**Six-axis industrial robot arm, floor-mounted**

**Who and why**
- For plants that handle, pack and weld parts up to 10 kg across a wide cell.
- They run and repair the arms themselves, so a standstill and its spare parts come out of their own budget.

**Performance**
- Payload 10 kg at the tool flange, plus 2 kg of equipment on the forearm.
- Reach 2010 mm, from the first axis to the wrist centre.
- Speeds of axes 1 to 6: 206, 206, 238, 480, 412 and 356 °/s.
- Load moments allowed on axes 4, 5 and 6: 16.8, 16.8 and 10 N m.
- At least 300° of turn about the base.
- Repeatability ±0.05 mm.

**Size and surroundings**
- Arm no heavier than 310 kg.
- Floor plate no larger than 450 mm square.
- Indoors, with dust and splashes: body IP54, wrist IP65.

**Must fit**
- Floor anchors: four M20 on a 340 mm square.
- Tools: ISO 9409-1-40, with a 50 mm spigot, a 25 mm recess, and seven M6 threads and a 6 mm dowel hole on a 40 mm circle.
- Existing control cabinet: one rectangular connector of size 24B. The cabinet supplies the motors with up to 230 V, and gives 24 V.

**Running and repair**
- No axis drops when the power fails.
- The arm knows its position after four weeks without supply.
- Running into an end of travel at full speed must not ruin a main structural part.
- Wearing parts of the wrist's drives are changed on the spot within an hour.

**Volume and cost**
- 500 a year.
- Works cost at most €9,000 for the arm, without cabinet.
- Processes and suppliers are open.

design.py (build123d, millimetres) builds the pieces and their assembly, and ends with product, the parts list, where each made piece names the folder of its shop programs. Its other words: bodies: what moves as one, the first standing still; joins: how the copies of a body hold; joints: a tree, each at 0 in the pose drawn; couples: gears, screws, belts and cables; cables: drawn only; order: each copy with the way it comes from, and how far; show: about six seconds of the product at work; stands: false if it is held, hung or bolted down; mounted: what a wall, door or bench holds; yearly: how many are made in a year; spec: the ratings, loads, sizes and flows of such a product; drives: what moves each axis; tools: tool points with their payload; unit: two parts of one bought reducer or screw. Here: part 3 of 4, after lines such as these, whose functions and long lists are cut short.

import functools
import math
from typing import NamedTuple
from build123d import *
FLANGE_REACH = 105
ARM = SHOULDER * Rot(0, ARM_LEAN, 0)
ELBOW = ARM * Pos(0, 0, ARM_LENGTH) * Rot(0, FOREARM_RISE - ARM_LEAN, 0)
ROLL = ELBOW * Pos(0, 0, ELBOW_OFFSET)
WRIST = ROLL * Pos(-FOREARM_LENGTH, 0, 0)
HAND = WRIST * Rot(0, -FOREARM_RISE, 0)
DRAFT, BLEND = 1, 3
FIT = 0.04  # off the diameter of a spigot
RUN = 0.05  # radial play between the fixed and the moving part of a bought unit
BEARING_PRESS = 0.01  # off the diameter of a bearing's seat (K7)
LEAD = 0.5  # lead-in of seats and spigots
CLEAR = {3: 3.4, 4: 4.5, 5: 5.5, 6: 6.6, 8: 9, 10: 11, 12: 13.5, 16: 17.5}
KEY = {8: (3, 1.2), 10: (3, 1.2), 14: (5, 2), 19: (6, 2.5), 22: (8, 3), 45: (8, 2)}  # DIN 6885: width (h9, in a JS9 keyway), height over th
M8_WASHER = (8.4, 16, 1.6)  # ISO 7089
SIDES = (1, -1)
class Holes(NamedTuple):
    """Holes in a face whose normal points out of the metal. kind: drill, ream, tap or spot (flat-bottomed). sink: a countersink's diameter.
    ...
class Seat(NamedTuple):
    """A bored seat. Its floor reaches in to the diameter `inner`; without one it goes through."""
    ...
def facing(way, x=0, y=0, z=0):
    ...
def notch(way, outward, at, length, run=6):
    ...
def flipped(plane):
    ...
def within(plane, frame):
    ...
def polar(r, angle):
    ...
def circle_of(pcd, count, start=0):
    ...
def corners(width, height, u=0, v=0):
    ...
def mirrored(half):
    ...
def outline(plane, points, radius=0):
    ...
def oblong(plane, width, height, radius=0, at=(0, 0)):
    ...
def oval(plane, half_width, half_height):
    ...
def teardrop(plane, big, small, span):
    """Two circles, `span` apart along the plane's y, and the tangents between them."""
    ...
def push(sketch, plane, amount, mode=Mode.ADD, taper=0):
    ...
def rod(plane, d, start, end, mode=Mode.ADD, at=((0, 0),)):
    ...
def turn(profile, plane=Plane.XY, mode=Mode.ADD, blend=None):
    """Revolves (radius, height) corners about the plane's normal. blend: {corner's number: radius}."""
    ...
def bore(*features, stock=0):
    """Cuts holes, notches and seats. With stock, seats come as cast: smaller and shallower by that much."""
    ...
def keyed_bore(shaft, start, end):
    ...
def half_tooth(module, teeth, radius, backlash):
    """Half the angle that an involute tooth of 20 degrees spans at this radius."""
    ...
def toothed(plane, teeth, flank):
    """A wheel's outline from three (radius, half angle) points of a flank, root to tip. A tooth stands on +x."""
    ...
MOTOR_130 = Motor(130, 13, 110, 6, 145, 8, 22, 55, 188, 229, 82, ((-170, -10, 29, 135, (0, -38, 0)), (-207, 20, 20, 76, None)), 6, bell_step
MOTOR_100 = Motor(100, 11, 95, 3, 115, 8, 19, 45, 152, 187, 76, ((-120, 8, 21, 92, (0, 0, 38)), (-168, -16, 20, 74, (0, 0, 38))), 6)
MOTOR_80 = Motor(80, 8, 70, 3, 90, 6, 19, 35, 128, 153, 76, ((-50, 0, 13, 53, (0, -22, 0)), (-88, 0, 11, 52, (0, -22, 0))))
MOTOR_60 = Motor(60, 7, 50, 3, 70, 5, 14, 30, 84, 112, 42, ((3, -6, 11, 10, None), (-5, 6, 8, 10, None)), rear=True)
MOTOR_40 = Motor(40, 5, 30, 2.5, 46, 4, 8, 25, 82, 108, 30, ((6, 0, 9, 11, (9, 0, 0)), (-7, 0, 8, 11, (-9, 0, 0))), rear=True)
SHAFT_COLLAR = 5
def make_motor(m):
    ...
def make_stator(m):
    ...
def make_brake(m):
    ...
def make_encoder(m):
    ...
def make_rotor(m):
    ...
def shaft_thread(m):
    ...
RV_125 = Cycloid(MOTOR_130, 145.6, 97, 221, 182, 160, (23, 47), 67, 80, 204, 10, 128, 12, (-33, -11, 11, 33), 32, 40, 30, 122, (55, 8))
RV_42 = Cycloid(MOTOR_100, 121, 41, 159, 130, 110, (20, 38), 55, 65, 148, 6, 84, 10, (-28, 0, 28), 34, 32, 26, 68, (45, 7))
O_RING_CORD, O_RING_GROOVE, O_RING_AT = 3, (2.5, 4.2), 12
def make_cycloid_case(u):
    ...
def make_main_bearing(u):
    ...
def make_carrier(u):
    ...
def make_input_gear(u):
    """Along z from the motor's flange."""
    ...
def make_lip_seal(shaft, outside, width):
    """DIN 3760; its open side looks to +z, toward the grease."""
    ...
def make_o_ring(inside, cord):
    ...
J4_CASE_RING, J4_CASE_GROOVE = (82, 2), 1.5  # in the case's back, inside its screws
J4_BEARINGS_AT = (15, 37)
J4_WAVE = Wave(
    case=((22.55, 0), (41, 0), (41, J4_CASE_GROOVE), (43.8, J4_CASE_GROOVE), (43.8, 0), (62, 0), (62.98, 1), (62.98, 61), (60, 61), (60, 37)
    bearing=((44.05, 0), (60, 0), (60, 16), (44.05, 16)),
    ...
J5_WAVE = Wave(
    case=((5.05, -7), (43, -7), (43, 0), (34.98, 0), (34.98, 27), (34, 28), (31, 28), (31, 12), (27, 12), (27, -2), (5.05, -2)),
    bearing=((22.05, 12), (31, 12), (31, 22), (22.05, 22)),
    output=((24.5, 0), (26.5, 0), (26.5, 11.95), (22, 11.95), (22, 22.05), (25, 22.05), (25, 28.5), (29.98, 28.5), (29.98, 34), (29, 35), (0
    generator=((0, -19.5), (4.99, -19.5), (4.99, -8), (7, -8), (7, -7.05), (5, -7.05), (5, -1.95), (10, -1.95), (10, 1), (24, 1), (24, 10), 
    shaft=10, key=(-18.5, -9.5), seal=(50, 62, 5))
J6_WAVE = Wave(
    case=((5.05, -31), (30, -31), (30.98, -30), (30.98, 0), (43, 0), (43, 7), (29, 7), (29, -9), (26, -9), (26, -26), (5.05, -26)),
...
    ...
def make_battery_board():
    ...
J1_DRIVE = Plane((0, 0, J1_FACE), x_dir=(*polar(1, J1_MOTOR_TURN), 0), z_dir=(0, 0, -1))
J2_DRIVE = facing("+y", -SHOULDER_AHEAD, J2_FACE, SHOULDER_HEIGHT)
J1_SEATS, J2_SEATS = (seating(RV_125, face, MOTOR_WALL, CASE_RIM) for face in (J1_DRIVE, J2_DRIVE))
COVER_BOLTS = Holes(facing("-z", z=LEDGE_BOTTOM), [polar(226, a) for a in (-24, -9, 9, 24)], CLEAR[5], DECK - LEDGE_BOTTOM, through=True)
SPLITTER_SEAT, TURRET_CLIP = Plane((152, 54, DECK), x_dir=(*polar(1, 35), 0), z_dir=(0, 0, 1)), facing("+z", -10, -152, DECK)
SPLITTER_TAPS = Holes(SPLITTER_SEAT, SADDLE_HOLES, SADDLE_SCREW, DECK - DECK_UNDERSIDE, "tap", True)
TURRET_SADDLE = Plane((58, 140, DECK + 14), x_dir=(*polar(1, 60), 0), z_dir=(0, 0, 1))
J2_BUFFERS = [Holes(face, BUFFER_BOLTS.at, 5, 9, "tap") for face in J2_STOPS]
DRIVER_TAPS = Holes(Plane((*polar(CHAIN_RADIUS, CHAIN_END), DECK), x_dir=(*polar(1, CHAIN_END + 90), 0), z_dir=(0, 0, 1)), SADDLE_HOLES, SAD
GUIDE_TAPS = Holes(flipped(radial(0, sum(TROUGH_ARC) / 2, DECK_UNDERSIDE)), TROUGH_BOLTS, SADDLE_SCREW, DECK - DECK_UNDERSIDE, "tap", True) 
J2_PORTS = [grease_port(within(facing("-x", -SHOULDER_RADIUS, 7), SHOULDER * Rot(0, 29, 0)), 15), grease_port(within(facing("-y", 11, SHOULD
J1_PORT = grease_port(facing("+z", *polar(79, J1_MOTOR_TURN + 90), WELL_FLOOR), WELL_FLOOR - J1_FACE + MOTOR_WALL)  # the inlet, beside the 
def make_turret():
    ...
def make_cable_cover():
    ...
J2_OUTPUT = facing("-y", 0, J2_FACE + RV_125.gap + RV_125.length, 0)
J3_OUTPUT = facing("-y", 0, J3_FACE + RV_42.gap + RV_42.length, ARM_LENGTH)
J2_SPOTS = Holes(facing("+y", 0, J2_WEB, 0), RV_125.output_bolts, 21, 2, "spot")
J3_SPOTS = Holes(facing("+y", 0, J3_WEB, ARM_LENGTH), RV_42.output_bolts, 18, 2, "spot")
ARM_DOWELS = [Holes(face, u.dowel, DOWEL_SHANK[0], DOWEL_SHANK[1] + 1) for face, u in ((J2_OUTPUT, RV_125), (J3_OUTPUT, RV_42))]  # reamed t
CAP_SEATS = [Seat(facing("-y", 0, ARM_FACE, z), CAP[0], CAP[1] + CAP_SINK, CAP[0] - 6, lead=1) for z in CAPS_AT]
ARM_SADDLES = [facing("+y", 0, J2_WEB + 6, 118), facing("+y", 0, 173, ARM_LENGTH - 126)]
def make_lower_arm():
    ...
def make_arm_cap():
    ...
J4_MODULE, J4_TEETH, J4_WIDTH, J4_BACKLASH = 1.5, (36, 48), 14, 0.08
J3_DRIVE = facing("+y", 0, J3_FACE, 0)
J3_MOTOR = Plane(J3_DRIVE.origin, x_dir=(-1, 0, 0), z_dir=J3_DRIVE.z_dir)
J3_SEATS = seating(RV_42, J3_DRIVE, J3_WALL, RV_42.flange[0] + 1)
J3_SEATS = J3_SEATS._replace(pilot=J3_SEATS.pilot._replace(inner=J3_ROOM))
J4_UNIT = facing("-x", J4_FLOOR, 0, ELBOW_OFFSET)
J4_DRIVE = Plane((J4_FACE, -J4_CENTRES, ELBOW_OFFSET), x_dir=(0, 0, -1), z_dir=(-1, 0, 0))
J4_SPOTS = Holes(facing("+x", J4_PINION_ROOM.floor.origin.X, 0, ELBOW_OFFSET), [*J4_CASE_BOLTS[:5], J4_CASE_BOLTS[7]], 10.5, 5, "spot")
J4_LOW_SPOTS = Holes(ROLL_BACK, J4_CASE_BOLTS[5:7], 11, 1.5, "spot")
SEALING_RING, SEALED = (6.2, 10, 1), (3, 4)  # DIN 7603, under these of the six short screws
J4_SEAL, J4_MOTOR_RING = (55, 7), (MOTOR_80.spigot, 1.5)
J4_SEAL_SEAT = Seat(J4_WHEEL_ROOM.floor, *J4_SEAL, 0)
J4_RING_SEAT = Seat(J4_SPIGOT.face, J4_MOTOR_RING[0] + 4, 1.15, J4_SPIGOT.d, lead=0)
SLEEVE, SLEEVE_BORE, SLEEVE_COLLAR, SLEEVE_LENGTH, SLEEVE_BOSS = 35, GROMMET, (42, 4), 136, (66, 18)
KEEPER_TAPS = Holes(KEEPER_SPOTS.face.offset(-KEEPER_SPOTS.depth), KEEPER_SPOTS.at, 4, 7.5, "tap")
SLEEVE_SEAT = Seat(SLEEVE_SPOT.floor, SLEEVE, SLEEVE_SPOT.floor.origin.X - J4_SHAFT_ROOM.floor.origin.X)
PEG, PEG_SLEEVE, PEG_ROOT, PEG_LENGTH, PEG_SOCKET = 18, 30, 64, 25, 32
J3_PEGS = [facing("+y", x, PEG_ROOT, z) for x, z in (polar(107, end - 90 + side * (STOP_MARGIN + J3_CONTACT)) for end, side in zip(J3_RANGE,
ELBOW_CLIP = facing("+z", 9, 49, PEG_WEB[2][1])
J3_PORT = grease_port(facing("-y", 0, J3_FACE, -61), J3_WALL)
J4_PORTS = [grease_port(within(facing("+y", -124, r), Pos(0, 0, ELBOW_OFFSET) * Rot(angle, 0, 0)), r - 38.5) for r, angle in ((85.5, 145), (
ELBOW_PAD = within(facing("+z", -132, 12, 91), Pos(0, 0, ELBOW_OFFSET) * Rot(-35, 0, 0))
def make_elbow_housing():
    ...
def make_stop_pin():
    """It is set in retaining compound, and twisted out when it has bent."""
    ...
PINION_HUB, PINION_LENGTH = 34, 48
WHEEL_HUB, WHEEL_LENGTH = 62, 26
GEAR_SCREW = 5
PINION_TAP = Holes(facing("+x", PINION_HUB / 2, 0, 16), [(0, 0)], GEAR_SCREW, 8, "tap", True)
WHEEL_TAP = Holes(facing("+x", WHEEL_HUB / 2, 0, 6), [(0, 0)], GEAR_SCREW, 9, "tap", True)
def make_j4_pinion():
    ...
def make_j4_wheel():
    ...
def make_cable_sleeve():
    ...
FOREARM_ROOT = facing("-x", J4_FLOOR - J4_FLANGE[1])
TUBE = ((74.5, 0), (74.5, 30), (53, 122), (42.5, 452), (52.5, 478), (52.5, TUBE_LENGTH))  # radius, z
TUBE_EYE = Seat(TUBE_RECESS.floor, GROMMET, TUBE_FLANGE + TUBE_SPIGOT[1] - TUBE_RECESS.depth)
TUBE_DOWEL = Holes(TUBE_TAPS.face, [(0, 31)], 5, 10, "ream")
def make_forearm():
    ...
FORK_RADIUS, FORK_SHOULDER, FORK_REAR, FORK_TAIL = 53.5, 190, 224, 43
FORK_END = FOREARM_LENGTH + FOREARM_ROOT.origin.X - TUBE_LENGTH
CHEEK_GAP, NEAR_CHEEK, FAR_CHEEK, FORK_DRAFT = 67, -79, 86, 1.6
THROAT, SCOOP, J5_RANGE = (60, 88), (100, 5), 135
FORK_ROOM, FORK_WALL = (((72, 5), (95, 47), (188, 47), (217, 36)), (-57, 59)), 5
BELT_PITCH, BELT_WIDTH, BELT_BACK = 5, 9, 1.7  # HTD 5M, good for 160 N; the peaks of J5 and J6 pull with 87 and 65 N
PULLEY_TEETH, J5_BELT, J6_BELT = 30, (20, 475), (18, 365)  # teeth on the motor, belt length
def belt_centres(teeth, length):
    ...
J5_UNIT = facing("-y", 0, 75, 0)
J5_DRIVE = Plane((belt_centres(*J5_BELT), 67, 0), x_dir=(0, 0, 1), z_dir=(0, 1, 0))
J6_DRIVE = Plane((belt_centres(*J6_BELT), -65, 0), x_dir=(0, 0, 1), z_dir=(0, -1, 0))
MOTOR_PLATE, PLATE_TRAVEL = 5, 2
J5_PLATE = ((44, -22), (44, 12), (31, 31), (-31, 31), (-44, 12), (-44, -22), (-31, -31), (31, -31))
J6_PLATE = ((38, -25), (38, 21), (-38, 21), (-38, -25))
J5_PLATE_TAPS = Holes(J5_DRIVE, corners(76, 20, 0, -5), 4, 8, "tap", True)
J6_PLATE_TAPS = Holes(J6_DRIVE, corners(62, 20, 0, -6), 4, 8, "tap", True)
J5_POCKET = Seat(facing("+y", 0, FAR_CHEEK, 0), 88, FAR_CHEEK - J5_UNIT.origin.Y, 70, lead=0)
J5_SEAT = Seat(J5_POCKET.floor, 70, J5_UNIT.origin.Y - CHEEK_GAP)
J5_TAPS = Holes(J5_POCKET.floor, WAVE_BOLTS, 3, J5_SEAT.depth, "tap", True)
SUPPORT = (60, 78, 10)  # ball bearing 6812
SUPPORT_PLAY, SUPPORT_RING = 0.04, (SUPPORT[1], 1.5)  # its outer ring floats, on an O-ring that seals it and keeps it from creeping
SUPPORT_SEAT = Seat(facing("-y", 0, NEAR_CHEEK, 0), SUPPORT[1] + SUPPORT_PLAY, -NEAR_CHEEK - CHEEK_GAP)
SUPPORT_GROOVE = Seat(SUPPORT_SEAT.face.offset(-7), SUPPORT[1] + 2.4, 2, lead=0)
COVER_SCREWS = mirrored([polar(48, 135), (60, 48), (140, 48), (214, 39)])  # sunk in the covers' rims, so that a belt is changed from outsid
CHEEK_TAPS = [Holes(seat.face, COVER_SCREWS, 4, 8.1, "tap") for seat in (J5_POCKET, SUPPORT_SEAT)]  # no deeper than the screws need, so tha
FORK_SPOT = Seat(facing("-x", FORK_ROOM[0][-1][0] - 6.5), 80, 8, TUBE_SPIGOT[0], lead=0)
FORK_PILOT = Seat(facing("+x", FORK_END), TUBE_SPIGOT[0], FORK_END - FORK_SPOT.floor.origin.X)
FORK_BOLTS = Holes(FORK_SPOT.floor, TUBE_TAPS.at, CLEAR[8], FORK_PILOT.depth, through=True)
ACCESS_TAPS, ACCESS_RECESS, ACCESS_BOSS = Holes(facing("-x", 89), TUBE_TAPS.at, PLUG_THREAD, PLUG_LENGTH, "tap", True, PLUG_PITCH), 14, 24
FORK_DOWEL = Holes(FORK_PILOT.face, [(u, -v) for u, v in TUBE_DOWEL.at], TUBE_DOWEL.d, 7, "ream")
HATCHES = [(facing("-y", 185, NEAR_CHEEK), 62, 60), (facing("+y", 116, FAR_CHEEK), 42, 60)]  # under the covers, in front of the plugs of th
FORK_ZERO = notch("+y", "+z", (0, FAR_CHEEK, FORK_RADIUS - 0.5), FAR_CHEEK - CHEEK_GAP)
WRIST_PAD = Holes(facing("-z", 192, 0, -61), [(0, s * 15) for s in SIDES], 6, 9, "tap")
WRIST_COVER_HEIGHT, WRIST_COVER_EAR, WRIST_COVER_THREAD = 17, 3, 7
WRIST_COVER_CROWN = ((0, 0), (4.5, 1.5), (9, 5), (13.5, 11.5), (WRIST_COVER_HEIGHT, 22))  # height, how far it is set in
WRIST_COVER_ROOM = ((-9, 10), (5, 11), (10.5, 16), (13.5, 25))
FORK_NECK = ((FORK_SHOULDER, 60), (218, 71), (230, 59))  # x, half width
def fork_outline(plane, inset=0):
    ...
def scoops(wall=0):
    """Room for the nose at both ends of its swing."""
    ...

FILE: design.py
@functools.cache
def fork_body(stock=0):
    with BuildPart() as gap:
        side = mirrored([(THROAT[0], 0), (THROAT[1] + 4, FORK_RADIUS + 6), (-2 * FORK_RADIUS, FORK_RADIUS + 6)])
        extrude(outline(Plane.XZ, side), amount=CHEEK_GAP, both=True)
        fillet(gap.edges().filter_by(lambda e: abs(abs(e.center().Y) - CHEEK_GAP) < 0.1 and e.center().X > THROAT[0]), 6)
    with BuildPart() as body:
        loft([fork_outline(facing("+y", y=y), inset) for y, inset in ((NEAR_CHEEK - stock, 0), (0, -FORK_DRAFT), (FAR_CHEEK + stock, 0))], ruled=True)
        root = WRIST_PAD.face.offset(-12)
        push(oblong(root, 20, 52, 9), root, 12, taper=8)
        fillet(body.edges(Select.NEW), BLEND)
        loft([oval(facing("+x", x), half, TUBE[-1][0]) for x, half in (*FORK_NECK, (FORK_END, TUBE[-1][0] + 0.1))])
        if stock:
            rod(FORK_PILOT.face, 2 * TUBE[-1][0] - 1, -1, stock)
        add(gap.part, mode=Mode.SUBTRACT)
        scoops()
        rod(ACCESS_TAPS.face, ACCESS_RECESS, 0, 25, Mode.SUBTRACT, ACCESS_TAPS.at)
    return body.part


def motor_window(drive, m):
    return oblong(drive.offset(-12), m.frame + 3, m.frame + 2 + 2 * PLATE_TRAVEL, 4)


def fork_room():
    section, (near, far) = FORK_ROOM
    with BuildPart() as room:
        start = facing("+y", 0, near, 0)
        push(outline(start, mirrored(section), 6), start, far - near)
        fillet(room.faces().filter_by(Axis.Y).edges(), BLEND)
        scoops(FORK_WALL)
        rod(ACCESS_TAPS.face, ACCESS_BOSS, -ACCESS_TAPS.depth, 25, Mode.SUBTRACT, ACCESS_TAPS.at)
        for face, width, height in HATCHES:
            extrude(oblong(face, width, height, 8), amount=30, both=True)
        for drive, m in ((J5_DRIVE, MOTOR_60), (J6_DRIVE, MOTOR_40)):
            push(motor_window(drive, m), drive, 56)
        rod(FORK_PILOT.face, FORK_PILOT.d - 4, -20, 30)
    return room.part


def plate_pocket(points):
    """A motor plate's outline, with its travel along the belt and 0.5 all round."""
    return [(u + math.copysign(0.5, u), v + math.copysign(PLATE_TRAVEL + 0.5, v)) for u, v in points]


def make_wrist_fork():
    with BuildPart() as fork:
        add(fork_body())
        add(fork_room(), mode=Mode.SUBTRACT)
        for drive, plate in ((J5_DRIVE, J5_PLATE), (J6_DRIVE, J6_PLATE)):
            push(outline(drive, plate_pocket(plate), 5), drive, 25, Mode.SUBTRACT)
        bore(J5_POCKET, J5_SEAT, J5_TAPS, SUPPORT_SEAT, SUPPORT_GROOVE, *CHEEK_TAPS, J5_PLATE_TAPS, J6_PLATE_TAPS, FORK_ZERO)
        bore(FORK_PILOT, FORK_SPOT, FORK_BOLTS, FORK_DOWEL, ACCESS_TAPS, WRIST_PAD)
    return fork.part


WRIST_COVER_BOLTS = Holes(Plane.XY.offset(WRIST_COVER_HEIGHT), COVER_SCREWS, CLEAR[COVER_SCREW_SHOULDER], WRIST_COVER_HEIGHT, through=True)
WRIST_COVER_SINKS = Holes(WRIST_COVER_BOLTS.face, COVER_SCREWS, COVER_SCREW_HEAD[0] + 0.5, WRIST_COVER_HEIGHT - WRIST_COVER_EAR, "spot")
GASKET_WIDTH = 11


def wrist_cover_body(stock=0):
    with BuildPart() as body:
        loft([fork_outline(Plane.XY.offset(z), inset) for z, inset in WRIST_COVER_CROWN])
        if stock:
            push(fork_outline(Plane.XY), Plane.XY, -stock)
    return body.part


def wrist_cover_room():
    with BuildPart() as room:
        loft([fork_outline(Plane.XY.offset(z), inset) for z, inset in WRIST_COVER_ROOM], ruled=True)
    return room.part


def make_wrist_cover():
    with BuildPart() as cover:
        add(wrist_cover_body())
        add(wrist_cover_room(), mode=Mode.SUBTRACT)
        bore(WRIST_COVER_SINKS, WRIST_COVER_BOLTS)
    return cover.part


def make_wrist_gasket():
    with BuildPart() as gasket:
        push(fork_outline(Plane.XY), Plane.XY, FOAM)
        push(fork_outline(Plane.XY, GASKET_WIDTH), Plane.XY, FOAM, Mode.SUBTRACT)
        bore(Holes(Plane.XY.offset(FOAM), COVER_SCREWS, COVER_SCREW_SHOULDER, FOAM))
    return gasket.part


def plate_taps(m):
    return Holes(Plane.XY.offset(MOTOR_PLATE), m.bolts, m.screw, MOTOR_PLATE, "tap", True)


def make_motor_plate(m, points, taps):
    with BuildPart() as plate:
        with BuildSketch():
            add(outline(Plane.XY, points, 5))
            Circle(m.spigot / 2 + 0.1, mode=Mode.SUBTRACT)
            with Locations(*taps.at):
                SlotCenterToCenter(2 * PLATE_TRAVEL, CLEAR[4], rotation=90, mode=Mode.SUBTRACT)
        extrude(amount=MOTOR_PLATE)
        bore(plate_taps(m))
    return plate.part


def make_j5_motor_plate():
    return make_motor_plate(MOTOR_60, J5_PLATE, J5_PLATE_TAPS)


def make_j6_motor_plate():
    return make_motor_plate(MOTOR_40, J6_PLATE, J6_PLATE_TAPS)


# ---------------------------------------------------------------- Belt drives
BELT_GROOVE, PITCH_LINE = (3.2, 2.2, 0.5), 0.57  # HTD 5M: width and depth of a groove, radius at its lips; how far the belt's cords lie over the tips
PULLEY_WIDTH, PULLEY_LENGTH, PULLEY_HUB, PULLEY_RECESS, SHAFT_SHOULDER = 11, 15, 16, (15, 3), 13
PULLEY_RELIEF = 1  # so that the hub bears on a bearing's inner ring only
SHAFT, WASHER = 10, (4.3, 12, 1.6)  # DIN 7349 M4
MOTOR_PULLEY_TEETH_AT, MOTOR_PULLEY_SCREW = {MOTOR_60: 20, MOTOR_40: 15}, 4


def tip_radius(teeth):
    return BELT_PITCH * teeth / (2 * math.pi) - PITCH_LINE


def belt_outline(plane, teeth):
    """A round groove and its two lips, then the tip of the next tooth, all round."""
    (width, depth, lip), tip = BELT_GROOVE, tip_radius(teeth)
    hollow, crest, apart = tip - depth + width / 2, tip - lip, width / 2 + lip
    half = math.degrees(math.acos((hollow**2 + crest**2 - apart**2) / (2 * hollow * crest)))
    with BuildSketch(plane) as section:
        with BuildLine():
            for mid in (360 * k / teeth for k in range(teeth)):
                flanks = [(Vector(polar(hollow, mid)) * lip + Vector(polar(crest, mid + side * half)) * width / 2) / apart for side in (-1, 1)]
                RadiusArc(polar(tip, mid - half), flanks[0], -lip)
                ThreePointArc(flanks[0], polar(tip - depth, mid), flanks[1])
                RadiusArc(flanks[1], polar(tip, mid + half), -lip)
                RadiusArc(polar(tip, mid + half), polar(tip, mid + 360 / teeth - half), -tip)
        make_face()
    return section.sketch


def belt_teeth(teeth, start):
    push(belt_outline(Plane.XY.offset(start), teeth), Plane.XY, PULLEY_WIDTH)


@functools.cache
def make_pulley():
    with BuildPart() as pulley:
        rod(Plane.XY, PULLEY_HUB, 0, PULLEY_LENGTH - PULLEY_WIDTH)
        chamfer(pulley.edges().group_by(Axis.Z)[0], PULLEY_RELIEF)
        belt_teeth(PULLEY_TEETH, PULLEY_LENGTH - PULLEY_WIDTH)
        rod(Plane.XY, PULLEY_RECESS[0], PULLEY_LENGTH - PULLEY_RECESS[1], PULLEY_LENGTH, Mode.SUBTRACT)
        keyed_bore(SHAFT, 0, PULLEY_LENGTH)
        bore(Seat(facing("-z"), SHAFT, PULLEY_LENGTH))
    return pulley.part


def motor_pulley_tap(m):
    hub = m.shaft / 2 + KEY[m.shaft][1] + 4
    return Holes(facing("+x", hub, 0, MOTOR_PULLEY_TEETH_AT[m] - 5), [(0, 0)], MOTOR_PULLEY_SCREW, 5, "tap", True)


def make_motor_pulley(m, teeth):
    start, tap = MOTOR_PULLEY_TEETH_AT[m], motor_pulley_tap(m)
    with BuildPart() as pulley:
        rod(Plane.XY, 2 * tap.face.origin.X, SHAFT_COLLAR, start)
        belt_teeth(teeth, start)
        for z in (start - 1, start + PULLEY_WIDTH):
            rod(Plane.XY, 2 * tip_radius(teeth) + 4, z, z + 1)
        keyed_bore(m.shaft, 0, start + PULLEY_WIDTH + 1)
        bore(tap)
    return pulley.part


def make_belt(teeth, length):
    """From the driven pulley at the origin to the motor on +y, with teeth on its free runs."""
    span, big, small = belt_centres(teeth, length), tip_radius(PULLEY_TEETH), tip_radius(teeth)
    lean = math.degrees(math.asin((big - small) / span))
    with BuildPart() as belt:
        with BuildSketch():
            add(teardrop(Plane.XY, big + BELT_BACK, small + BELT_BACK, span))
            add(teardrop(Plane.XY, big, small, span), mode=Mode.SUBTRACT)
            run = [Vector(*polar(big, lean)) + Vector(*polar(s, 90 + lean)) for s in range(15, int(span) - 12, BELT_PITCH)]
            with Locations(*((side * p.X, p.Y) for p in run for side in SIDES)):
                Circle(1.5)
        extrude(amount=BELT_WIDTH / 2, both=True)
    return belt.part


# ---------------------------------------------------------------- Tilt housing, about the wrist centre; its nose points to -x
TILT_HALF, NOSE_RADIUS, NOSE_FACE, NOSE_STEP = 65.5, 45, 72, (43.5, 6)
TILT_ROOM, TILT_WEB = (80, -48), 31
J6_UNIT = facing("-x", -NOSE_FACE)
J6_SEAT = Seat(J6_UNIT, 62, 47)
J6_TAPS = Holes(J6_UNIT, WAVE_BOLTS, 3, 8, "tap")
J5_ROOM = Seat(facing("+y", 0, TILT_HALF, 0), 72, 19, 60, lead=0)
J5_PILOT = Seat(J5_ROOM.floor, 60, J5_ROOM.floor.origin.Y - J5_UNIT.origin.Y + J5_LENGTH, 0)
J5_BOLTS = Holes(J5_PILOT.floor, J5_OUTPUT_BOLTS, CLEAR[6], J5_PILOT.floor.origin.Y - TILT_WEB, through=True)
J5_DOWEL = Holes(J5_PILOT.floor, J5_PIN_AT, J5_PIN[0], J5_PIN[1] / 2, "ream")
J5_WASHER = (37, 4)  # six M6 of grade 12.9 press it on with 78 kN, 90 MPa; friction then carries 150 N m
J5_SPOT = Holes(facing("-y", 0, TILT_WEB, 0), [(0, 0)], J5_WASHER[0] + 0.5, 1.5, "spot")
TILT_ZEROS = [notch("+y", "+z", (0, TILT_HALF, FORK_RADIUS - 0.5), 12), notch("-x", "+z", (-NOSE_FACE, 0, NOSE_STEP[0] - 0.5), NOSE_STEP[1])]  # of J5 and J6
TRUNNION_SEAT = Seat(facing("-y", 0, -TILT_HALF, 0), 38, TILT_HALF + TILT_ROOM[1])

TRUNNION_TAPS = Holes(TRUNNION_SEAT.face, circle_of(48, 4, 45), 4, 10, "tap")
TILT_PORTS = [grease_port(within(facing("+x", FORK_RADIUS, y), Rot(0, angle, 0)), FORK_RADIUS - TILT_ROOM[0] / 2 + 1) for y, angle in ((-20, -40), (14, 40))]  # grease in and out, for the mitre gears
TILT_LAND = (66, 0.5)  # bears on the support bearing's inner ring


def tilt_body(stock=0):
    barrel = facing("+y")
    with BuildPart() as body:
        rod(barrel, 2 * FORK_RADIUS, -TILT_HALF - stock, TILT_HALF + stock)
        step = NOSE_FACE - NOSE_STEP[1]
        turn([(0, 0), (NOSE_RADIUS, 0), (NOSE_RADIUS, step), (NOSE_STEP[0], step + 1), (NOSE_STEP[0], NOSE_FACE + stock), (0, NOSE_FACE + stock)], Plane((0, 0, 0), x_dir=(0, 0, 1), z_dir=(-1, 0, 0)))
        fillet(body.edges().filter_by(GeomType.BSPLINE), 9)
        if not stock:
            turn(corners(FORK_RADIUS, 2 * TILT_LAND[1], (TILT_LAND[0] + FORK_RADIUS) / 2, -TILT_HALF), barrel, Mode.SUBTRACT)
    return body.part


def tilt_room(stock=0):
    with BuildPart() as room:
        turn([(0, TILT_ROOM[1]), (TILT_ROOM[0] / 2, TILT_ROOM[1]), (TILT_ROOM[0] / 2, TILT_WEB), (0, TILT_WEB)], facing("+y"), blend={1: 5, 2: 5})
        for seat in (J6_SEAT, TRUNNION_SEAT):
            rod(seat.face, seat.d - 2 * stock, -seat.depth - 8, 25)
    return room.part


def make_tilt_housing():
    with BuildPart() as tilt:
        add(tilt_body())
        add(tilt_room(), mode=Mode.SUBTRACT)
        bore(J6_SEAT, J6_TAPS, J5_ROOM, J5_PILOT, J5_BOLTS, J5_DOWEL, J5_SPOT, TRUNNION_SEAT, TRUNNION_TAPS, *TILT_ZEROS, *TILT_PORTS)
    return tilt.part


def make_j5_washer():
    with BuildPart() as washer:
        with BuildSketch():
            Circle(J5_WASHER[0] / 2)
            with Locations(*J5_OUTPUT_BOLTS):
                Circle(CLEAR[6] / 2, mode=Mode.SUBTRACT)
        extrude(amount=J5_WASHER[1])
    return washer.part


# The trunnion and the cross shaft, along z from the wrist centre toward the near cheek
CROSS_BEARING = (10, 22, 6)  # 6900-2RS
CROSS_SEAL = (14, 24, 7)  # on the shaft's hardened and ground collar: it keeps the mitre gears' grease from the belt
CROSS_RINGS = (13.8, 14.2)
TRUNNION_INNER, TRUNNION_COLLAR = 30, (66, 3)
TRUNNION_END = TILT_HALF + SUPPORT[2] + TRUNNION_COLLAR[1]
CROSS_BEARINGS_AT = (TRUNNION_INNER + CROSS_SEAL[2] + 1, 70)
SPACER = (SHAFT + 0.1, SHAFT_SHOULDER, CROSS_BEARINGS_AT[1] - CROSS_BEARINGS_AT[0] - CROSS_BEARING[2])  # between the inner rings: the pulley's screw doesn't load the balls
TRUNNION_SINKS = Holes(Plane.XY.offset(TRUNNION_END), TRUNNION_TAPS.at, 8, 4.5, "spot")
TRUNNION_BOLTS = Holes(TRUNNION_SINKS.face, TRUNNION_TAPS.at, CLEAR[4], TRUNNION_END - TILT_HALF, through=True)
TRUNNION_OUTSIDE = [((TRUNNION_SEAT.d - FIT) / 2 - LEAD, TRUNNION_INNER), ((TRUNNION_SEAT.d - FIT) / 2, TRUNNION_INNER + LEAD), ((TRUNNION_SEAT.d - FIT) / 2, TILT_HALF), (SUPPORT[0] / 2 - LEAD, TILT_HALF), (SUPPORT[0] / 2, TILT_HALF + LEAD),
                    (SUPPORT[0] / 2, TILT_HALF + SUPPORT[2]), (TRUNNION_COLLAR[0] / 2, TILT_HALF + SUPPORT[2]), (TRUNNION_COLLAR[0] / 2, TRUNNION_END)]
TRUNNION_BORE = 19
CROSS_SEAL_SEAT = Seat(facing("-z", z=TRUNNION_INNER), *CROSS_SEAL[1:], CROSS_BEARING[1])
TRUNNION_SEATS = [Seat(CROSS_SEAL_SEAT.floor, CROSS_BEARING[1] - BEARING_PRESS, CROSS_BEARING[2] + 1, TRUNNION_BORE, lead=0.3),
                  Seat(TRUNNION_SINKS.face, CROSS_BEARING[1] - BEARING_PRESS, TRUNNION_END - CROSS_BEARINGS_AT[1], TRUNNION_BORE)]
MITRE_MODULE, MITRE_TEETH, MITRE_FACE, MITRE_BACK, MITRE_HUB = 1.5, 20, 6, 28, 22
MITRE_TAP = Holes(facing("+x", MITRE_HUB / 2, 0, 23.5), [(0, 0)], 4, 6, "tap", True)
PULLEY_AT = CROSS_BEARINGS_AT[1] + CROSS_BEARING[2]
CROSS_ENDS = (12, PULLEY_AT + PULLEY_LENGTH - PULLEY_RECESS[1] - 0.5)
CROSS_PROFILE = [(0, CROSS_ENDS[0]), (SHAFT / 2 - LEAD, CROSS_ENDS[0]), (SHAFT / 2, CROSS_ENDS[0] + LEAD), (SHAFT / 2, MITRE_BACK), (SHAFT_SHOULDER / 2, MITRE_BACK), (CROSS_SEAL[0] / 2, MITRE_BACK + 3 * LEAD),
                 (CROSS_SEAL[0] / 2, CROSS_BEARINGS_AT[0] - LEAD), (SHAFT_SHOULDER / 2, CROSS_BEARINGS_AT[0]), (SHAFT / 2, CROSS_BEARINGS_AT[0]), (SHAFT / 2, CROSS_ENDS[1] - LEAD), (SHAFT / 2 - LEAD, CROSS_ENDS[1]), (0, CROSS_ENDS[1])]
CROSS_TAP = Holes(Plane.XY.offset(CROSS_ENDS[1]), [(0, 0)], 4, 9, "tap")
KEY_LENGTH, KEY_DEPTH, KEYS_AT = 8, 1.8, (22.5, PULLEY_AT + 5)


def make_trunnion():
    with BuildPart() as trunnion:
        turn([(TRUNNION_BORE / 2, TRUNNION_INNER), *TRUNNION_OUTSIDE, (TRUNNION_BORE / 2, TRUNNION_END)])
        bore(CROSS_SEAL_SEAT, *TRUNNION_SEATS, TRUNNION_SINKS, TRUNNION_BOLTS)
    return trunnion.part


def key_slot(z):
    with BuildSketch(facing("+x", SHAFT / 2 - KEY_DEPTH, 0, z)) as sketch:
        SlotOverall(KEY_LENGTH, KEY[SHAFT][0], rotation=90)
    return sketch.sketch


def make_cross_shaft():
    with BuildPart() as shaft:
        turn(CROSS_PROFILE)
        for z in KEYS_AT:
            extrude(key_slot(z), amount=SHAFT, mode=Mode.SUBTRACT)
        bore(CROSS_TAP)
    return shaft.part


@functools.cache
def make_key():
    with BuildPart() as part:
        extrude(key_slot(0), amount=KEY[SHAFT][0])
    return part.part


@functools.cache
def make_mitre_gear():
    """The apex of its pitch cone is the origin."""
    cone, virtual = MITRE_MODULE * MITRE_TEETH / math.sqrt(2), MITRE_TEETH * math.sqrt(2)
    heights = [k * MITRE_MODULE for k in (-1.25, 0, 1)]
    flank = [(math.tan(math.pi / 4 + math.atan(h / cone)), math.sqrt(2) * half_tooth(MITRE_MODULE, virtual, cone + h, 0.1)) for h in heights]
    on_cone = lambda along, up: ((along + up) / math.sqrt(2), (along - up) / math.sqrt(2))
    toe, heel = cone - MITRE_FACE, cone
    with BuildPart() as gear:
        loft([toothed(Plane.XY.offset(z), MITRE_TEETH, [(z * r, a) for r, a in flank]) for z in (8, 18)], ruled=True)
        turn([(0, on_cone(toe, -2)[1]), on_cone(toe, -2), on_cone(toe, 3), on_cone(heel, 3), on_cone(heel, -3), (0, on_cone(heel, -3)[1])], mode=Mode.INTERSECT)
        rod(Plane.XY, MITRE_HUB, 16, MITRE_BACK)
        keyed_bore(SHAFT, 0, MITRE_BACK)
        bore(MITRE_TAP)
    return gear.part


# ---------------------------------------------------------------- Tool flange: ISO 9409-1-40, with a 50 h8 spigot and a 25 H7 recess
FLANGE_HEIGHT = FLANGE_REACH - NOSE_FACE - J6_LENGTH
FLANGE_DISC, FLANGE_SPIGOT, FLANGE_PILOT = (68, 6), 50, (30, 2.5)
FLANGE_TOP = Plane.XY.offset(FLANGE_HEIGHT)
FLANGE_RECESS = Seat(FLANGE_TOP, 25, 6, 0)
FLANGE_TAPS = Holes(FLANGE_TOP, circle_of(40, 8, 90)[1:], 6, 9, "tap")
FLANGE_DOWEL = Holes(FLANGE_TOP, [polar(20, 90)], 6, 8, "ream")
FLANGE_SINKS = Holes(Plane.XY.offset(FLANGE_DISC[1]), J6_OUTPUT_BOLTS, 6, 3, "spot")
FLANGE_BOLTS = Holes(FLANGE_SINKS.face, J6_OUTPUT_BOLTS, CLEAR[3], FLANGE_DISC[1], through=True)
FLANGE_ZERO = notch("+z", "-y", (0, 2 - FLANGE_DISC[0] / 2, FLANGE_DISC[1]), 2)
FLANGE_PROFILE = [(0, -FLANGE_PILOT[1]), ((FLANGE_PILOT[0] - FIT) / 2 - LEAD, -FLANGE_PILOT[1]), ((FLANGE_PILOT[0] - FIT) / 2, LEAD - FLANGE_PILOT[1]), ((FLANGE_PILOT[0] - FIT) / 2, 0), (FLANGE_DISC[0] / 2, 0),
                  (FLANGE_DISC[0] / 2, FLANGE_DISC[1]), (FLANGE_SPIGOT / 2, FLANGE_DISC[1]), (FLANGE_SPIGOT / 2, FLANGE_HEIGHT - LEAD), (FLANGE_SPIGOT / 2 - LEAD, FLANGE_HEIGHT), (0, FLANGE_HEIGHT)]


def make_tool_flange():
    return make_turned(FLANGE_PROFILE, FLANGE_RECESS, FLANGE_TAPS, FLANGE_DOWEL, FLANGE_SINKS, FLANGE_BOLTS, FLANGE_ZERO)


# ---------------------------------------------------------------- Where the units stand
def on(plane, frame=Location(), z=0, turned=0):
    return frame * Location(plane) * Pos(0, 0, z) * Rot(0, 0, turned)


def around(place, points, z=0, down=False):
    """Places on a bolt pattern. down: the shank points along the place's +z."""
    return [place * Pos(u, v, z) * Rot(180 * down, 0, 0) for u, v in points]


def at(holes, frame=Location(), lift=0):
    return [frame * place for place in holes.places(lift)]


M1, M2, M3, M4 = on(J1_DRIVE), on(J2_DRIVE), on(J3_MOTOR, ELBOW), on(J4_DRIVE, ELBOW)
M5, M6 = on(J5_DRIVE, WRIST), on(J6_DRIVE, WRIST)
CASE_1, CASE_2, CASE_3 = on(J1_DRIVE, z=RV_125.gap), on(J2_DRIVE, z=RV_125.gap), on(J3_DRIVE, ELBOW, RV_42.gap)
CARRIER_1 = on(flipped(J1_PILOT.floor), z=-RV_125.length)
CARRIER_2, CARRIER_3 = on(flipped(J2_OUTPUT), ARM, -RV_125.length), on(flipped(J3_OUTPUT), ARM, -RV_42.length)
UNIT_4, UNIT_5, UNIT_6 = on(J4_UNIT, ELBOW), on(J5_UNIT, WRIST), on(J6_UNIT, HAND)
OUTPUT_5 = on(J5_UNIT, HAND)
TUBE_PLACE = on(FOREARM_ROOT, ROLL)
PINION = M4 * Pos(0, 0, SHAFT_COLLAR)
WHEEL = UNIT_4 * Pos(0, 0, -4) * Rot(180, 0, 0)
CROSS = on(facing("-y"), HAND)
CROSS_SHAFT = CROSS * Rot(0, 0, 180 / MITRE_TEETH)
MITRE_6 = UNIT_6 * Pos(0, 0, -NOSE_FACE)
PULLEY_5 = UNIT_5 * Pos(0, 0, -8) * Rot(180, 0, 0)
PULLEY_6 = CROSS_SHAFT * Pos(0, 0, PULLEY_AT)
PULLEYS = (PULLEY_5, PULLEY_6)
BELTS = [WRIST * Location(Plane((0, drive.origin.Y + drive.z_dir.Y * (MOTOR_PULLEY_TEETH_AT[m] + PULLEY_WIDTH / 2), 0), x_dir=(0, 0, 1), z_dir=(0, 1, 0))) for drive, m in ((J5_DRIVE, MOTOR_60), (J6_DRIVE, MOTOR_40))]
WRIST_SIDES = [on(seat.face, WRIST) for seat in (J5_POCKET, SUPPORT_SEAT)]
SOCKET = on(PANEL_FACE) * Pos(*SOCKET_AT)
LID_SEAT = on(PANEL_FACE) * Pos(*LID_AT)
LID_PLACE = LID_SEAT * Pos(0, 0, GASKET)
BOARD_PLACE = LID_PLACE * Pos(0, 0, LID[2] - STANDOFF[1]) * Rot(180, 0, 0)
SADDLES = [on(BASE_SADDLE), on(TURRET_SADDLE), *(on(face, ARM) for face in ARM_SADDLES)]
J1_STOP = on(STOP_SEAT)
J1_BUFFER_PLACES, BUFFERS = [on(taps.face, J1_STOP) for taps in J1_BUFFERS], [on(taps.face) for taps in J2_BUFFERS]
GLAND, LUG = on(GLAND_SPOT.floor), at(LUG_TAP)[0]
ANCHOR, DRIVER = on(ANCHOR_TAPS.face), on(DRIVER_TAPS.from_behind().face)
TROUGHS = [on(TROUGH_TAPS.face), on(GUIDE_TAPS.face)]
CONDUIT_SOCKET = on(CONDUIT_COUPLING.face, on(SPLITTER_SEAT))
ELBOW_BLOCK = on(ELBOW_PAD, ELBOW)
WRIST_SOCKET = on(WRIST_COUPLING.face, ELBOW_BLOCK)
CLIP_PLACES = [on(TURRET_CLIP), on(ELBOW_CLIP, ELBOW)]
GROMMETS = [on(SLEEVE_SEAT.face, ELBOW, SLEEVE_COLLAR[1]), on(TUBE_EYE.face, TUBE_PLACE, turned=-90)]
FITTINGS = [on(RV_125.outlet.face, CARRIER_1), on(J1_OUTLET.face)]
PLUGS = [*(on(port.face, z=-PLUG_SUNK) for port in (J1_PORT, *J2_PORTS, J1_OUTLET_PORT)), *(on(port.face, ELBOW, -PLUG_SUNK) for port in (J3_PORT, *J4_PORTS)),
         on(RV_125.outlet.face, CARRIER_2), on(RV_42.outlet.face, CARRIER_3), *(on(port.face, HAND, -PLUG_SUNK) for port in TILT_PORTS)]
J4_SCREWS = [p * Pos(0, 0, SEALING_RING[2] * (k in SEALED)) for k, p in enumerate(at(J4_SPOTS, ELBOW, -J4_SPOTS.depth))]
CLAMP_5 = on(J5_SPOT.face, HAND, -J5_SPOT.depth)
SET_SCREW = 4

if __name__ == "__main__":
    saddle, buffer, plug = make_saddle(CONDUIT), make_buffer(), make_grease_plug()
    cap, wrist_cover, wrist_gasket = make_arm_cap(), make_wrist_cover(), make_wrist_gasket()
    assembly = Compound(children=[
        Location() * make_base(),  # Base-1
        Location() * make_connector_box(),  # Connector box-1
        *[p * make_o_ring(*BOX_RING) for p in at(BOX_RING_SEATS, lift=-BOX_RING_SEATS.depth / 2)],  # O-ring 7
        GLAND * make_gland(),  # Trunk gland-1
        *[p * make_screw(4, 12) for p in at(GLAND_TAPS, lift=GLAND_FLANGE[1])],  # Gland screw
        LUG * make_earth_lug(),  # Earth lug-1
        LUG * Pos(0, 0, LUG_RING[2]) * make_screw(LUG_TAP.d, 8),  # Lug screw-1
        on(GASKET_SEAT) * make_box_gasket(),  # Box gasket-1
        on(BOX_BACK) * make_connector_plate(),  # Connector plate-1
        SOCKET * make_socket(),  # Harness socket-1
        LID_SEAT * make_lid_gasket(),  # Lid gasket-1
        LID_PLACE * make_battery_lid(),  # Battery lid-1
        BOARD_PLACE * make_battery_board(),  # Battery board-1
        *[p * make_standoff() for p in around(LID_PLACE, BOARD_BOLTS, LID[2], True)],  # Standoff
        *[p * make_screw(3, 5) for p in around(BOARD_PLACE, BOARD_BOLTS, BOARD[2])],  # Board screw
        *[p * make_shoulder_screw(LID[2], PANEL) for p in around(LID_SEAT, LID_BOLTS)],  # Lid screw
        *[p * make_screw(4, 8) for p in around(on(PANEL_FACE), SOCKET_BOLTS, SOCKET_FLANGE[2])],  # Socket screw
        *[p * make_button_screw(4, 12) for p in at(BOX_TAPS, lift=PANEL)],  # Panel screw
        *[p * make_screw(6, 20) for p in at(BOX_BOLTS)],  # Box screw
        on(EARTH_TAP.face) * make_ring(*M8_WASHER),  # Earth washer-1
        on(EARTH_TAP.face, z=M8_WASHER[2]) * make_screw(8, 12),  # Earth screw-1
        J1_STOP * make_j1_stop(),  # J1 stop-1
        *[p * make_screw(STOP_TAPS.d, 50) for p in at(STOP_BOLTS, J1_STOP)],  # J1 stop screw
        *[p * make_j1_buffer() for p in J1_BUFFER_PLACES],  # J1 buffer
        *[p * buffer for p in BUFFERS],  # Buffer
        *[p * make_screw(5, 12) for taps in J2_BUFFERS for p in at(taps, lift=BUFFER_FOOT)],  # Buffer screw
        *[p * make_chain_trough() for p in TROUGHS],  # Chain trough
        *[p * make_button_screw(SADDLE_SCREW, 12) for place in TROUGHS for p in around(place, TROUGH_BOLTS, CHAIN_FOOT)],  # Trough screw
        on(SHELF_TAPS.face) * make_chain_shelf(),  # Chain shelf-1
        *[p * make_button_screw(SADDLE_SCREW, 12) for p in at(SHELF_TAPS, lift=CHAIN_FOOT)],  # Shelf screw
        ANCHOR * make_chain_end(),  # Chain anchor-1
        *[p * make_button_screw(SADDLE_SCREW, 12) for p in around(ANCHOR, SADDLE_HOLES, CHAIN_FOOT)],  # Chain anchor screw
        DRIVER * make_chain_end(),  # Chain driver-1
        *[p * make_button_screw(SADDLE_SCREW, 12) for p in around(DRIVER, SADDLE_HOLES, CHAIN_FOOT)],  # Driver screw
        SADDLES[0] * make_saddle(TRUNK),  # Trunk saddle-1
        *[p * saddle for p in SADDLES[1:]],  # Saddle
        *[p * make_screw(SADDLE_SCREW, 8) for place in SADDLES for p in around(place, SADDLE_HOLES, SADDLE_SHEET)],  # Saddle screw
        CLIP_PLACES[0] * make_clip(CLIPS[0]),  # J2 lead clip-1
        CLIP_PLACES[1] * make_clip(CLIPS[1]),  # J3 lead clip-1
        *[p * Pos(0, 0, CLIP_BAND) * make_screw(SADDLE_SCREW, 8) for p in CLIP_PLACES],  # Clip screw
        on(SPLITTER_SEAT) * make_splitter(),  # Harness splitter-1
        *[p * make_screw(SADDLE_SCREW, 16) for p in at(SPLITTER_TAPS, lift=SPLITTER_EAR)],  # Splitter screw
        CONDUIT_SOCKET * make_round_plug(*CONDUIT_PLUG),  # Conduit plug-1
        ELBOW_BLOCK * make_elbow_splitter(),  # Elbow splitter-1
        *[p * make_screw(SADDLE_SCREW, 10) for p in around(ELBOW_BLOCK, SADDLE_HOLES, ELBOW_SPLITTER_EAR)],  # Elbow splitter screw
        WRIST_SOCKET * make_round_plug(*WRIST_PLUG),  # Wrist plug-1
        *[p * make_grommet() for p in GROMMETS],  # Grommet
        *[p * plug for p in PLUGS],  # Grease plug
        *[p * plug for p in at(ACCESS_TAPS, WRIST)],  # Access plug
        *[p * make_grease_fitting() for p in FITTINGS],  # Grease fitting

        Location() * make_turret(),  # Turret-1
        Location() * make_cable_cover(),  # Cable cover-1
        *[p * make_screw(5, 16) for p in at(COVER_BOLTS)],  # Cable cover screw
        *[p * make_cycloid_case(RV_125) for p in (CASE_1, CASE_2)],  # Reducer 125 case
        *[p * Pos(0, 0, z) * make_main_bearing(RV_125) for p in (CASE_1, CASE_2) for z in RV_125.races],  # Reducer 125 bearing
        *[p * make_carrier(RV_125) for p in (CARRIER_1, CARRIER_2)],  # Reducer 125 carrier
        *[p * make_input_gear(RV_125) for p in (M1, M2)],  # Reducer 125 input gear
        *[p * Pos(0, 0, O_RING_AT) * make_o_ring(*RV_125.o_ring) for p in (CASE_1, CASE_2)],  # O-ring 177
        *[on(flipped(s.seal.floor), z=-RV_125.seal[1]) * make_lip_seal(RV_125.sleeve, *RV_125.seal) for s in (J1_SEATS, J2_SEATS)],  # Lip seal 40
        *[p * make_screw(10, 40) for case in (CASE_1, CASE_2) for p in around(case, RV_125.case_bolts, RV_125.flange[1])],  # Case screw M10
        *[p * make_screw(12, 35) for spots, frame in ((J1_SPOTS, Location()), (J2_SPOTS, ARM)) for p in at(spots, frame, -spots.depth)],  # Carrier screw M12
        *[p * make_diamond_pin() for holes, frame in ((J1_DOWEL, Location()), *((h, ARM) for h in ARM_DOWELS)) for p in at(holes, frame)],  # Carrier dowel
        *[p * make_motor(MOTOR_130) for p in (M1, M2)],  # Motor 130 housing
        *[p * make_stator(MOTOR_130) for p in (M1, M2)],  # Motor 130 stator
        *[p * make_brake(MOTOR_130) for p in (M1, M2)],  # Motor 130 brake
        *[p * make_encoder(MOTOR_130) for p in (M1, M2)],  # Motor 130 encoder
        *[p * make_rotor(MOTOR_130) for p in (M1, M2)],  # Motor 130 rotor
        *[p * Pos(0, 0, RV_125.gear_end) * make_screw(6, 80) for p in (M1, M2)],  # Input gear screw
        *[p * make_screw(8, 25) for place, m in ((M1, MOTOR_130), (M2, MOTOR_130), (M3, MOTOR_100)) for p in around(place, m.bolts, -m.flange, True)],  # Motor screw M8

        ARM * make_lower_arm(),  # Lower arm-1
        *[on(seat.floor, ARM) * cap for seat in CAP_SEATS],  # Arm cap

        ELBOW * make_elbow_housing(),  # Elbow housing-1
        *[on(peg, ELBOW) * make_stop_pin() for peg in J3_PEGS],  # Stop pin
        *[on(peg, ELBOW) * make_ring(PEG + 0.1, PEG_SLEEVE, PEG_LENGTH) for peg in J3_PEGS],  # Stop sleeve
        CASE_3 * make_cycloid_case(RV_42),  # Reducer 42 case-1
        *[CASE_3 * Pos(0, 0, z) * make_main_bearing(RV_42) for z in RV_42.races],  # Reducer 42 bearing
        CARRIER_3 * make_carrier(RV_42),  # Reducer 42 carrier-1
        M3 * make_input_gear(RV_42),  # Reducer 42 input gear-1
        CASE_3 * Pos(0, 0, O_RING_AT) * make_o_ring(*RV_42.o_ring),  # O-ring 125-1
        on(flipped(J3_SEATS.seal.floor), ELBOW, -RV_42.seal[1]) * make_lip_seal(RV_42.sleeve, *RV_42.seal),  # Lip seal 32-1
        *[p * make_screw(6, 30) for p in around(CASE_3, RV_42.case_bolts, RV_42.flange[1])],  # Case screw M6
        *[p * make_screw(10, 30) for p in at(J3_SPOTS, ARM, -J3_SPOTS.depth)],  # Carrier screw M10
        M3 * make_motor(MOTOR_100),  # Motor 100 housing-1
        M3 * make_stator(MOTOR_100),  # Motor 100 stator-1
        M3 * make_brake(MOTOR_100),  # Motor 100 brake-1
        M3 * make_encoder(MOTOR_100),  # Motor 100 encoder-1

        M3 * make_rotor(MOTOR_100),  # Motor 100 rotor-1
        M3 * Pos(0, 0, RV_42.gear_end) * make_screw(6, 35),  # J3 input gear screw-1

        M4 * make_motor(MOTOR_80),  # Motor 80 housing-1
        M4 * make_stator(MOTOR_80),  # Motor 80 stator-1
        M4 * make_brake(MOTOR_80),  # Motor 80 brake-1
        M4 * make_encoder(MOTOR_80),  # Motor 80 encoder-1
        M4 * make_rotor(MOTOR_80),  # Motor 80 rotor-1
        *[p * make_screw(6, 20) for p in around(M4, MOTOR_80.bolts, -MOTOR_80.flange, True)],  # Motor screw M6
        PINION * make_j4_pinion(),  # J4 pinion-1
        WHEEL * Rot(0, 0, 180 / J4_TEETH[1]) * make_j4_wheel(),  # J4 wheel-1
        on(PINION_TAP.face, PINION, MOTOR_80.shaft / 2 + KEY[MOTOR_80.shaft][1] + 5 - PINION_HUB / 2) * make_set_screw(GEAR_SCREW, 5),  # Gear set screw-1
        on(WHEEL_TAP.face, WHEEL * Rot(0, 0, 180 / J4_TEETH[1]), J4_WAVE.shaft / 2 + KEY[J4_WAVE.shaft][1] + 5 - WHEEL_HUB / 2) * make_set_screw(GEAR_SCREW, 5),  # Gear set screw-2
        UNIT_4 * make_turned(J4_WAVE.case, J4_CASE_TAPS),  # J4 circular spline-1
        *[UNIT_4 * Pos(0, 0, z) * make_turned(J4_WAVE.bearing) for z in J4_BEARINGS_AT],  # J4 crossed-roller bearing
        UNIT_4 * J4_WAVE.seal_place * make_lip_seal(*J4_WAVE.seal),  # J4 output seal-1
        UNIT_4 * make_turned(J4_WAVE.output, Holes(Plane.XY.offset(J4_FLANGE[1]), J4_OUTPUT_BOLTS, CLEAR[5], J4_FLANGE[1] - J4_FLANGE[0])),  # J4 flexspline-1
        UNIT_4 * Rot(0, 0, -180 / J4_TEETH[1]) * make_turned(J4_WAVE.generator, keyed=J4_WAVE),  # J4 wave generator-1
        *[p * make_screw(6, 16) for p in J4_SCREWS],  # J4 case screw
        *[at(J4_SPOTS, ELBOW, -J4_SPOTS.depth)[k] * make_ring(*SEALING_RING) for k in SEALED],  # Sealing ring
        *[p * make_screw(6, 50) for p in at(J4_LOW_SPOTS, ELBOW, -J4_LOW_SPOTS.depth)],  # J4 long case screw
        *[p * make_screw(5, 20) for p in around(UNIT_4, J4_OUTPUT_BOLTS, J4_FLANGE[0], True)],  # Forearm screw
        UNIT_4 * Pos(0, 0, J4_CASE_GROOVE / 2) * make_o_ring(*J4_CASE_RING),  # O-ring 82-1
        M4 * Pos(0, 0, J4_RING_SEAT.depth / 2) * make_o_ring(*J4_MOTOR_RING),  # O-ring 70-1
        on(J4_SEAL_SEAT.floor, ELBOW) * make_lip_seal(J4_WAVE.shaft, *J4_SEAL),  # Lip seal 45-1
        on(SLEEVE_SEAT.face, ELBOW) * make_cable_sleeve(),  # Cable sleeve-1
        *[p * make_ring(*WASHER) for p in at(KEEPER_TAPS, ELBOW)],  # Keeper washer
        *[p * make_button_screw(4, 8) for p in at(KEEPER_TAPS, ELBOW, WASHER[2])],  # Keeper screw

        TUBE_PLACE * make_forearm(),  # Forearm-1
        WRIST * make_wrist_fork(),  # Wrist fork-1
        *[p * make_ring(*M8_WASHER) for p in at(FORK_BOLTS, WRIST)],  # Fork washer
        *[p * make_screw(8, 35) for p in at(FORK_BOLTS, WRIST, M8_WASHER[2])],  # Fork screw
        at(TUBE_DOWEL, TUBE_PLACE, -TUBE_DOWEL.depth)[0] * make_dowel(TUBE_DOWEL.d, 16),  # Fork dowel-1
        *[p * wrist_gasket for p in WRIST_SIDES],  # Wrist gasket
        *[p * Pos(0, 0, GASKET) * wrist_cover for p in WRIST_SIDES],  # Wrist cover
        *[p * make_shoulder_screw(WRIST_COVER_EAR, WRIST_COVER_THREAD) for taps in CHEEK_TAPS for p in at(taps, WRIST)],  # Wrist cover screw

        M5 * make_j5_motor_plate(),  # J5 motor plate-1
        M5 * make_motor(MOTOR_60),  # Motor 60 housing-1
        M5 * make_stator(MOTOR_60),  # Motor 60 stator-1
        M5 * make_brake(MOTOR_60),  # Motor 60 brake-1
        M5 * make_encoder(MOTOR_60),  # Motor 60 encoder-1
        M5 * make_rotor(MOTOR_60),  # Motor 60 rotor-1
        *[p * make_screw(5, 12) for p in around(M5, MOTOR_60.bolts, -MOTOR_60.flange, True)],  # Motor screw M5
        M5 * make_motor_pulley(MOTOR_60, J5_BELT[0]),  # J5 motor pulley-1
        M6 * make_j6_motor_plate(),  # J6 motor plate-1
        M6 * make_motor(MOTOR_40),  # Motor 40 housing-1
        M6 * make_stator(MOTOR_40),  # Motor 40 stator-1
        M6 * make_brake(MOTOR_40),  # Motor 40 brake-1
        M6 * make_encoder(MOTOR_40),  # Motor 40 encoder-1
        M6 * make_rotor(MOTOR_40),  # Motor 40 rotor-1
        *[p * make_screw(4, 10) for p in around(M6, MOTOR_40.bolts, -MOTOR_40.flange, True)],  # Motor screw M4
        M6 * make_motor_pulley(MOTOR_40, J6_BELT[0]),  # J6 motor pulley-1
        *[p * make_screw(4, 12) for taps in (J5_PLATE_TAPS, J6_PLATE_TAPS) for p in at(taps, WRIST, MOTOR_PLATE)],  # Plate screw
        *[on(motor_pulley_tap(m).face, p) * make_set_screw(MOTOR_PULLEY_SCREW, SET_SCREW) for p, m in ((M5, MOTOR_60), (M6, MOTOR_40))],  # Hub set screw
        *[p * make_pulley() for p in PULLEYS],  # Driven pulley
        *[p * Pos(0, 0, PULLEY_LENGTH - PULLEY_RECESS[1]) * make_ring(*WASHER) for p in PULLEYS],  # Pulley washer
        *[p * Pos(0, 0, PULLEY_LENGTH - PULLEY_RECESS[1] + WASHER[2]) * make_button_screw(4, 8) for p in PULLEYS],  # Pulley screw
        BELTS[0] * make_belt(*J5_BELT),  # J5 belt-1
        BELTS[1] * make_belt(*J6_BELT),  # J6 belt-1

        UNIT_5 * make_turned(J5_WAVE.case, Holes(Plane.XY, WAVE_BOLTS, CLEAR[3], WAVE_FLANGE)),  # J5 circular spline-1
        UNIT_5 * make_turned(J5_WAVE.bearing),  # J5 crossed-roller bearing-1
        UNIT_5 * J5_WAVE.seal_place * make_lip_seal(*J5_WAVE.seal),  # J5 output seal-1
        OUTPUT_5 * make_turned(J5_WAVE.output, J5_OUTPUT_TAPS, J5_OUTPUT_DOWEL),  # J5 flexspline-1
        UNIT_5 * make_turned(J5_WAVE.generator, J5_SHAFT_TAP, keyed=J5_WAVE),  # J5 wave generator-1
        *[p * make_screw(3, 14) for p in at(J5_TAPS, WRIST, WAVE_FLANGE)],  # J5 case screw
        CLAMP_5 * make_j5_washer(),  # J5 clamp washer-1
        *[p * make_screw(6, 20) for p in around(CLAMP_5, J5_OUTPUT_BOLTS, J5_WASHER[1])],  # J5 output screw
        HAND * make_tilt_housing(),  # Tilt housing-1
        at(J5_DOWEL, HAND, -J5_DOWEL.depth)[0] * make_dowel(*J5_PIN),  # J5 dowel-1
        CROSS * make_trunnion(),  # Trunnion-1
        *[p * make_screw(4, 16) for p in at(TRUNNION_SINKS, CROSS, -TRUNNION_SINKS.depth)],  # Trunnion screw
        CROSS * Pos(0, 0, TILT_HALF) * make_ring(SUPPORT[0], TILT_LAND[0], SUPPORT[2]),  # Support bearing inner ring-1
        CROSS * Pos(0, 0, TILT_HALF) * make_ring(TILT_LAND[0] + 2 * RUN, *SUPPORT[1:]),  # Support bearing outer ring-1
        on(SUPPORT_GROOVE.face, WRIST, -SUPPORT_GROOVE.depth / 2) * make_o_ring(*SUPPORT_RING),  # O-ring 78-1
        *[CROSS * Pos(0, 0, z) * make_ring(CROSS_BEARING[0], CROSS_RINGS[0], CROSS_BEARING[2]) for z in CROSS_BEARINGS_AT],  # Cross bearing inner ring
        *[CROSS * Pos(0, 0, z) * make_ring(CROSS_RINGS[1], *CROSS_BEARING[1:]) for z in CROSS_BEARINGS_AT],  # Cross bearing outer ring
        CROSS_SHAFT * make_cross_shaft(),  # Cross shaft-1
        on(CROSS_SEAL_SEAT.floor, CROSS) * make_lip_seal(*CROSS_SEAL),  # Lip seal 14-1
        CROSS * Pos(0, 0, CROSS_BEARINGS_AT[0] + CROSS_BEARING[2]) * make_ring(*SPACER),  # Bearing spacer-1
        *[CROSS_SHAFT * Pos(0, 0, z) * make_key() for z in KEYS_AT],  # Key
        *[p * make_mitre_gear() for p in (CROSS_SHAFT, MITRE_6)],  # Mitre gear
        *[on(MITRE_TAP.face, p, SHAFT / 2 + KEY[SHAFT][1] + SET_SCREW - MITRE_HUB / 2) * make_set_screw(MITRE_TAP.d, SET_SCREW) for p in (CROSS_SHAFT, MITRE_6)],  # Hub set screw
        UNIT_6 * make_turned(J6_WAVE.case, J6_CASE_SINKS, Holes(J6_CASE_SINKS.face, WAVE_BOLTS, CLEAR[3], WAVE_FLANGE)),  # J6 circular spline-1
        UNIT_6 * make_turned(J6_WAVE.bearing),  # J6 crossed-roller bearing-1
        UNIT_6 * J6_WAVE.seal_place * make_lip_seal(*J6_WAVE.seal),  # J6 output seal-1
        UNIT_6 * make_turned(J6_WAVE.output, J6_OUTPUT_TAPS),  # J6 flexspline-1
        UNIT_6 * make_turned(J6_WAVE.generator, keyed=J6_WAVE),  # J6 wave generator-1
        *[p * make_screw(3, 10) for p in at(J6_CASE_SINKS, UNIT_6, -J6_CASE_SINKS.depth)],  # J6 case screw
        UNIT_6 * Pos(0, 0, J6_LENGTH) * make_tool_flange(),  # Tool flange-1
        *[p * make_screw(3, 8) for p in at(FLANGE_SINKS, UNIT_6 * Pos(0, 0, J6_LENGTH), -FLANGE_SINKS.depth)],  # Flange screw
    ])


# ---------------------------------------------------------------- Product
YELLOW, BLACK = "#eeaa1c paint", "#2b2b2d paint"
FLOOR = Location()


def copies(name, last, first=1):
    return [f"{name}-{k}" for k in range(first, last + 1)]


def one(*names, k=1):
    return [f"{name}-{k}" for name in names]


def point(frame, x=0, y=0, z=0):
    return [round(v, 3) for v in (frame * Pos(x, y, z)).position]


def way(frame, x=0, y=0, z=1):
    return [round(v, 6) for v in ((frame * Pos(x, y, z)).position - frame.position).normalized()]


def threads(*patterns):
    return [{"male": False, "d": h.d, "pitch": h.pitch, "from": point(p), "to": point(p, z=-h.depth)} for h in patterns for p in h.places()]


def made(folder, material, finish, *taps):
    return {"folder": folder, "material": material, "finish": finish, **({"threads": threads(*taps)} if taps else {})}


def bought(name, grams, finish="steel", material="steel", *taps):
    return {"bought": name, "grams": grams, "finish": finish, "material": material, **({"threads": threads(*taps)} if taps else {})}


def stud(d, pitch, length):
    return {"threads": [{"male": True, "d": d, "pitch": pitch, "from": [0, 0, 0], "to": [0, 0, -length]}]}


def motor_pieces(m, rating, grams):
    name = f"AC servo motor {m.frame} frame, 230 V, {rating}, with 24 V holding brake, absolute encoder and shaft seal"
    parts = (("housing", 0.33, BLACK, "aluminium"), ("stator", 0.29, "copper", "steel"), ("brake", 0.14, "blackened steel", "steel"), ("encoder", 0.02, "green plastic", "plastic"), ("rotor", 0.22, "steel", "steel"))
    return {f"Motor {m.frame} {part}": bought(name, round(share * grams), finish, material, *([shaft_thread(m)] if part == "rotor" and m.end_thread else [])) for part, share, finish, material in parts}


def cycloid_pieces(u, size, grams):
    name = f"two-stage cycloidal reducer size {size}, ratio {u.ratio}, with main bearings, output seal and input gear"
    return {f"Reducer {size} case": bought(name, grams[0], "blackened steel"), f"Reducer {size} bearing": bought(name, grams[1]),
            f"Reducer {size} carrier": bought(name, grams[2], "steel", "steel", u.threads, u.outlet), f"Reducer {size} input gear": bought(name, grams[3])}
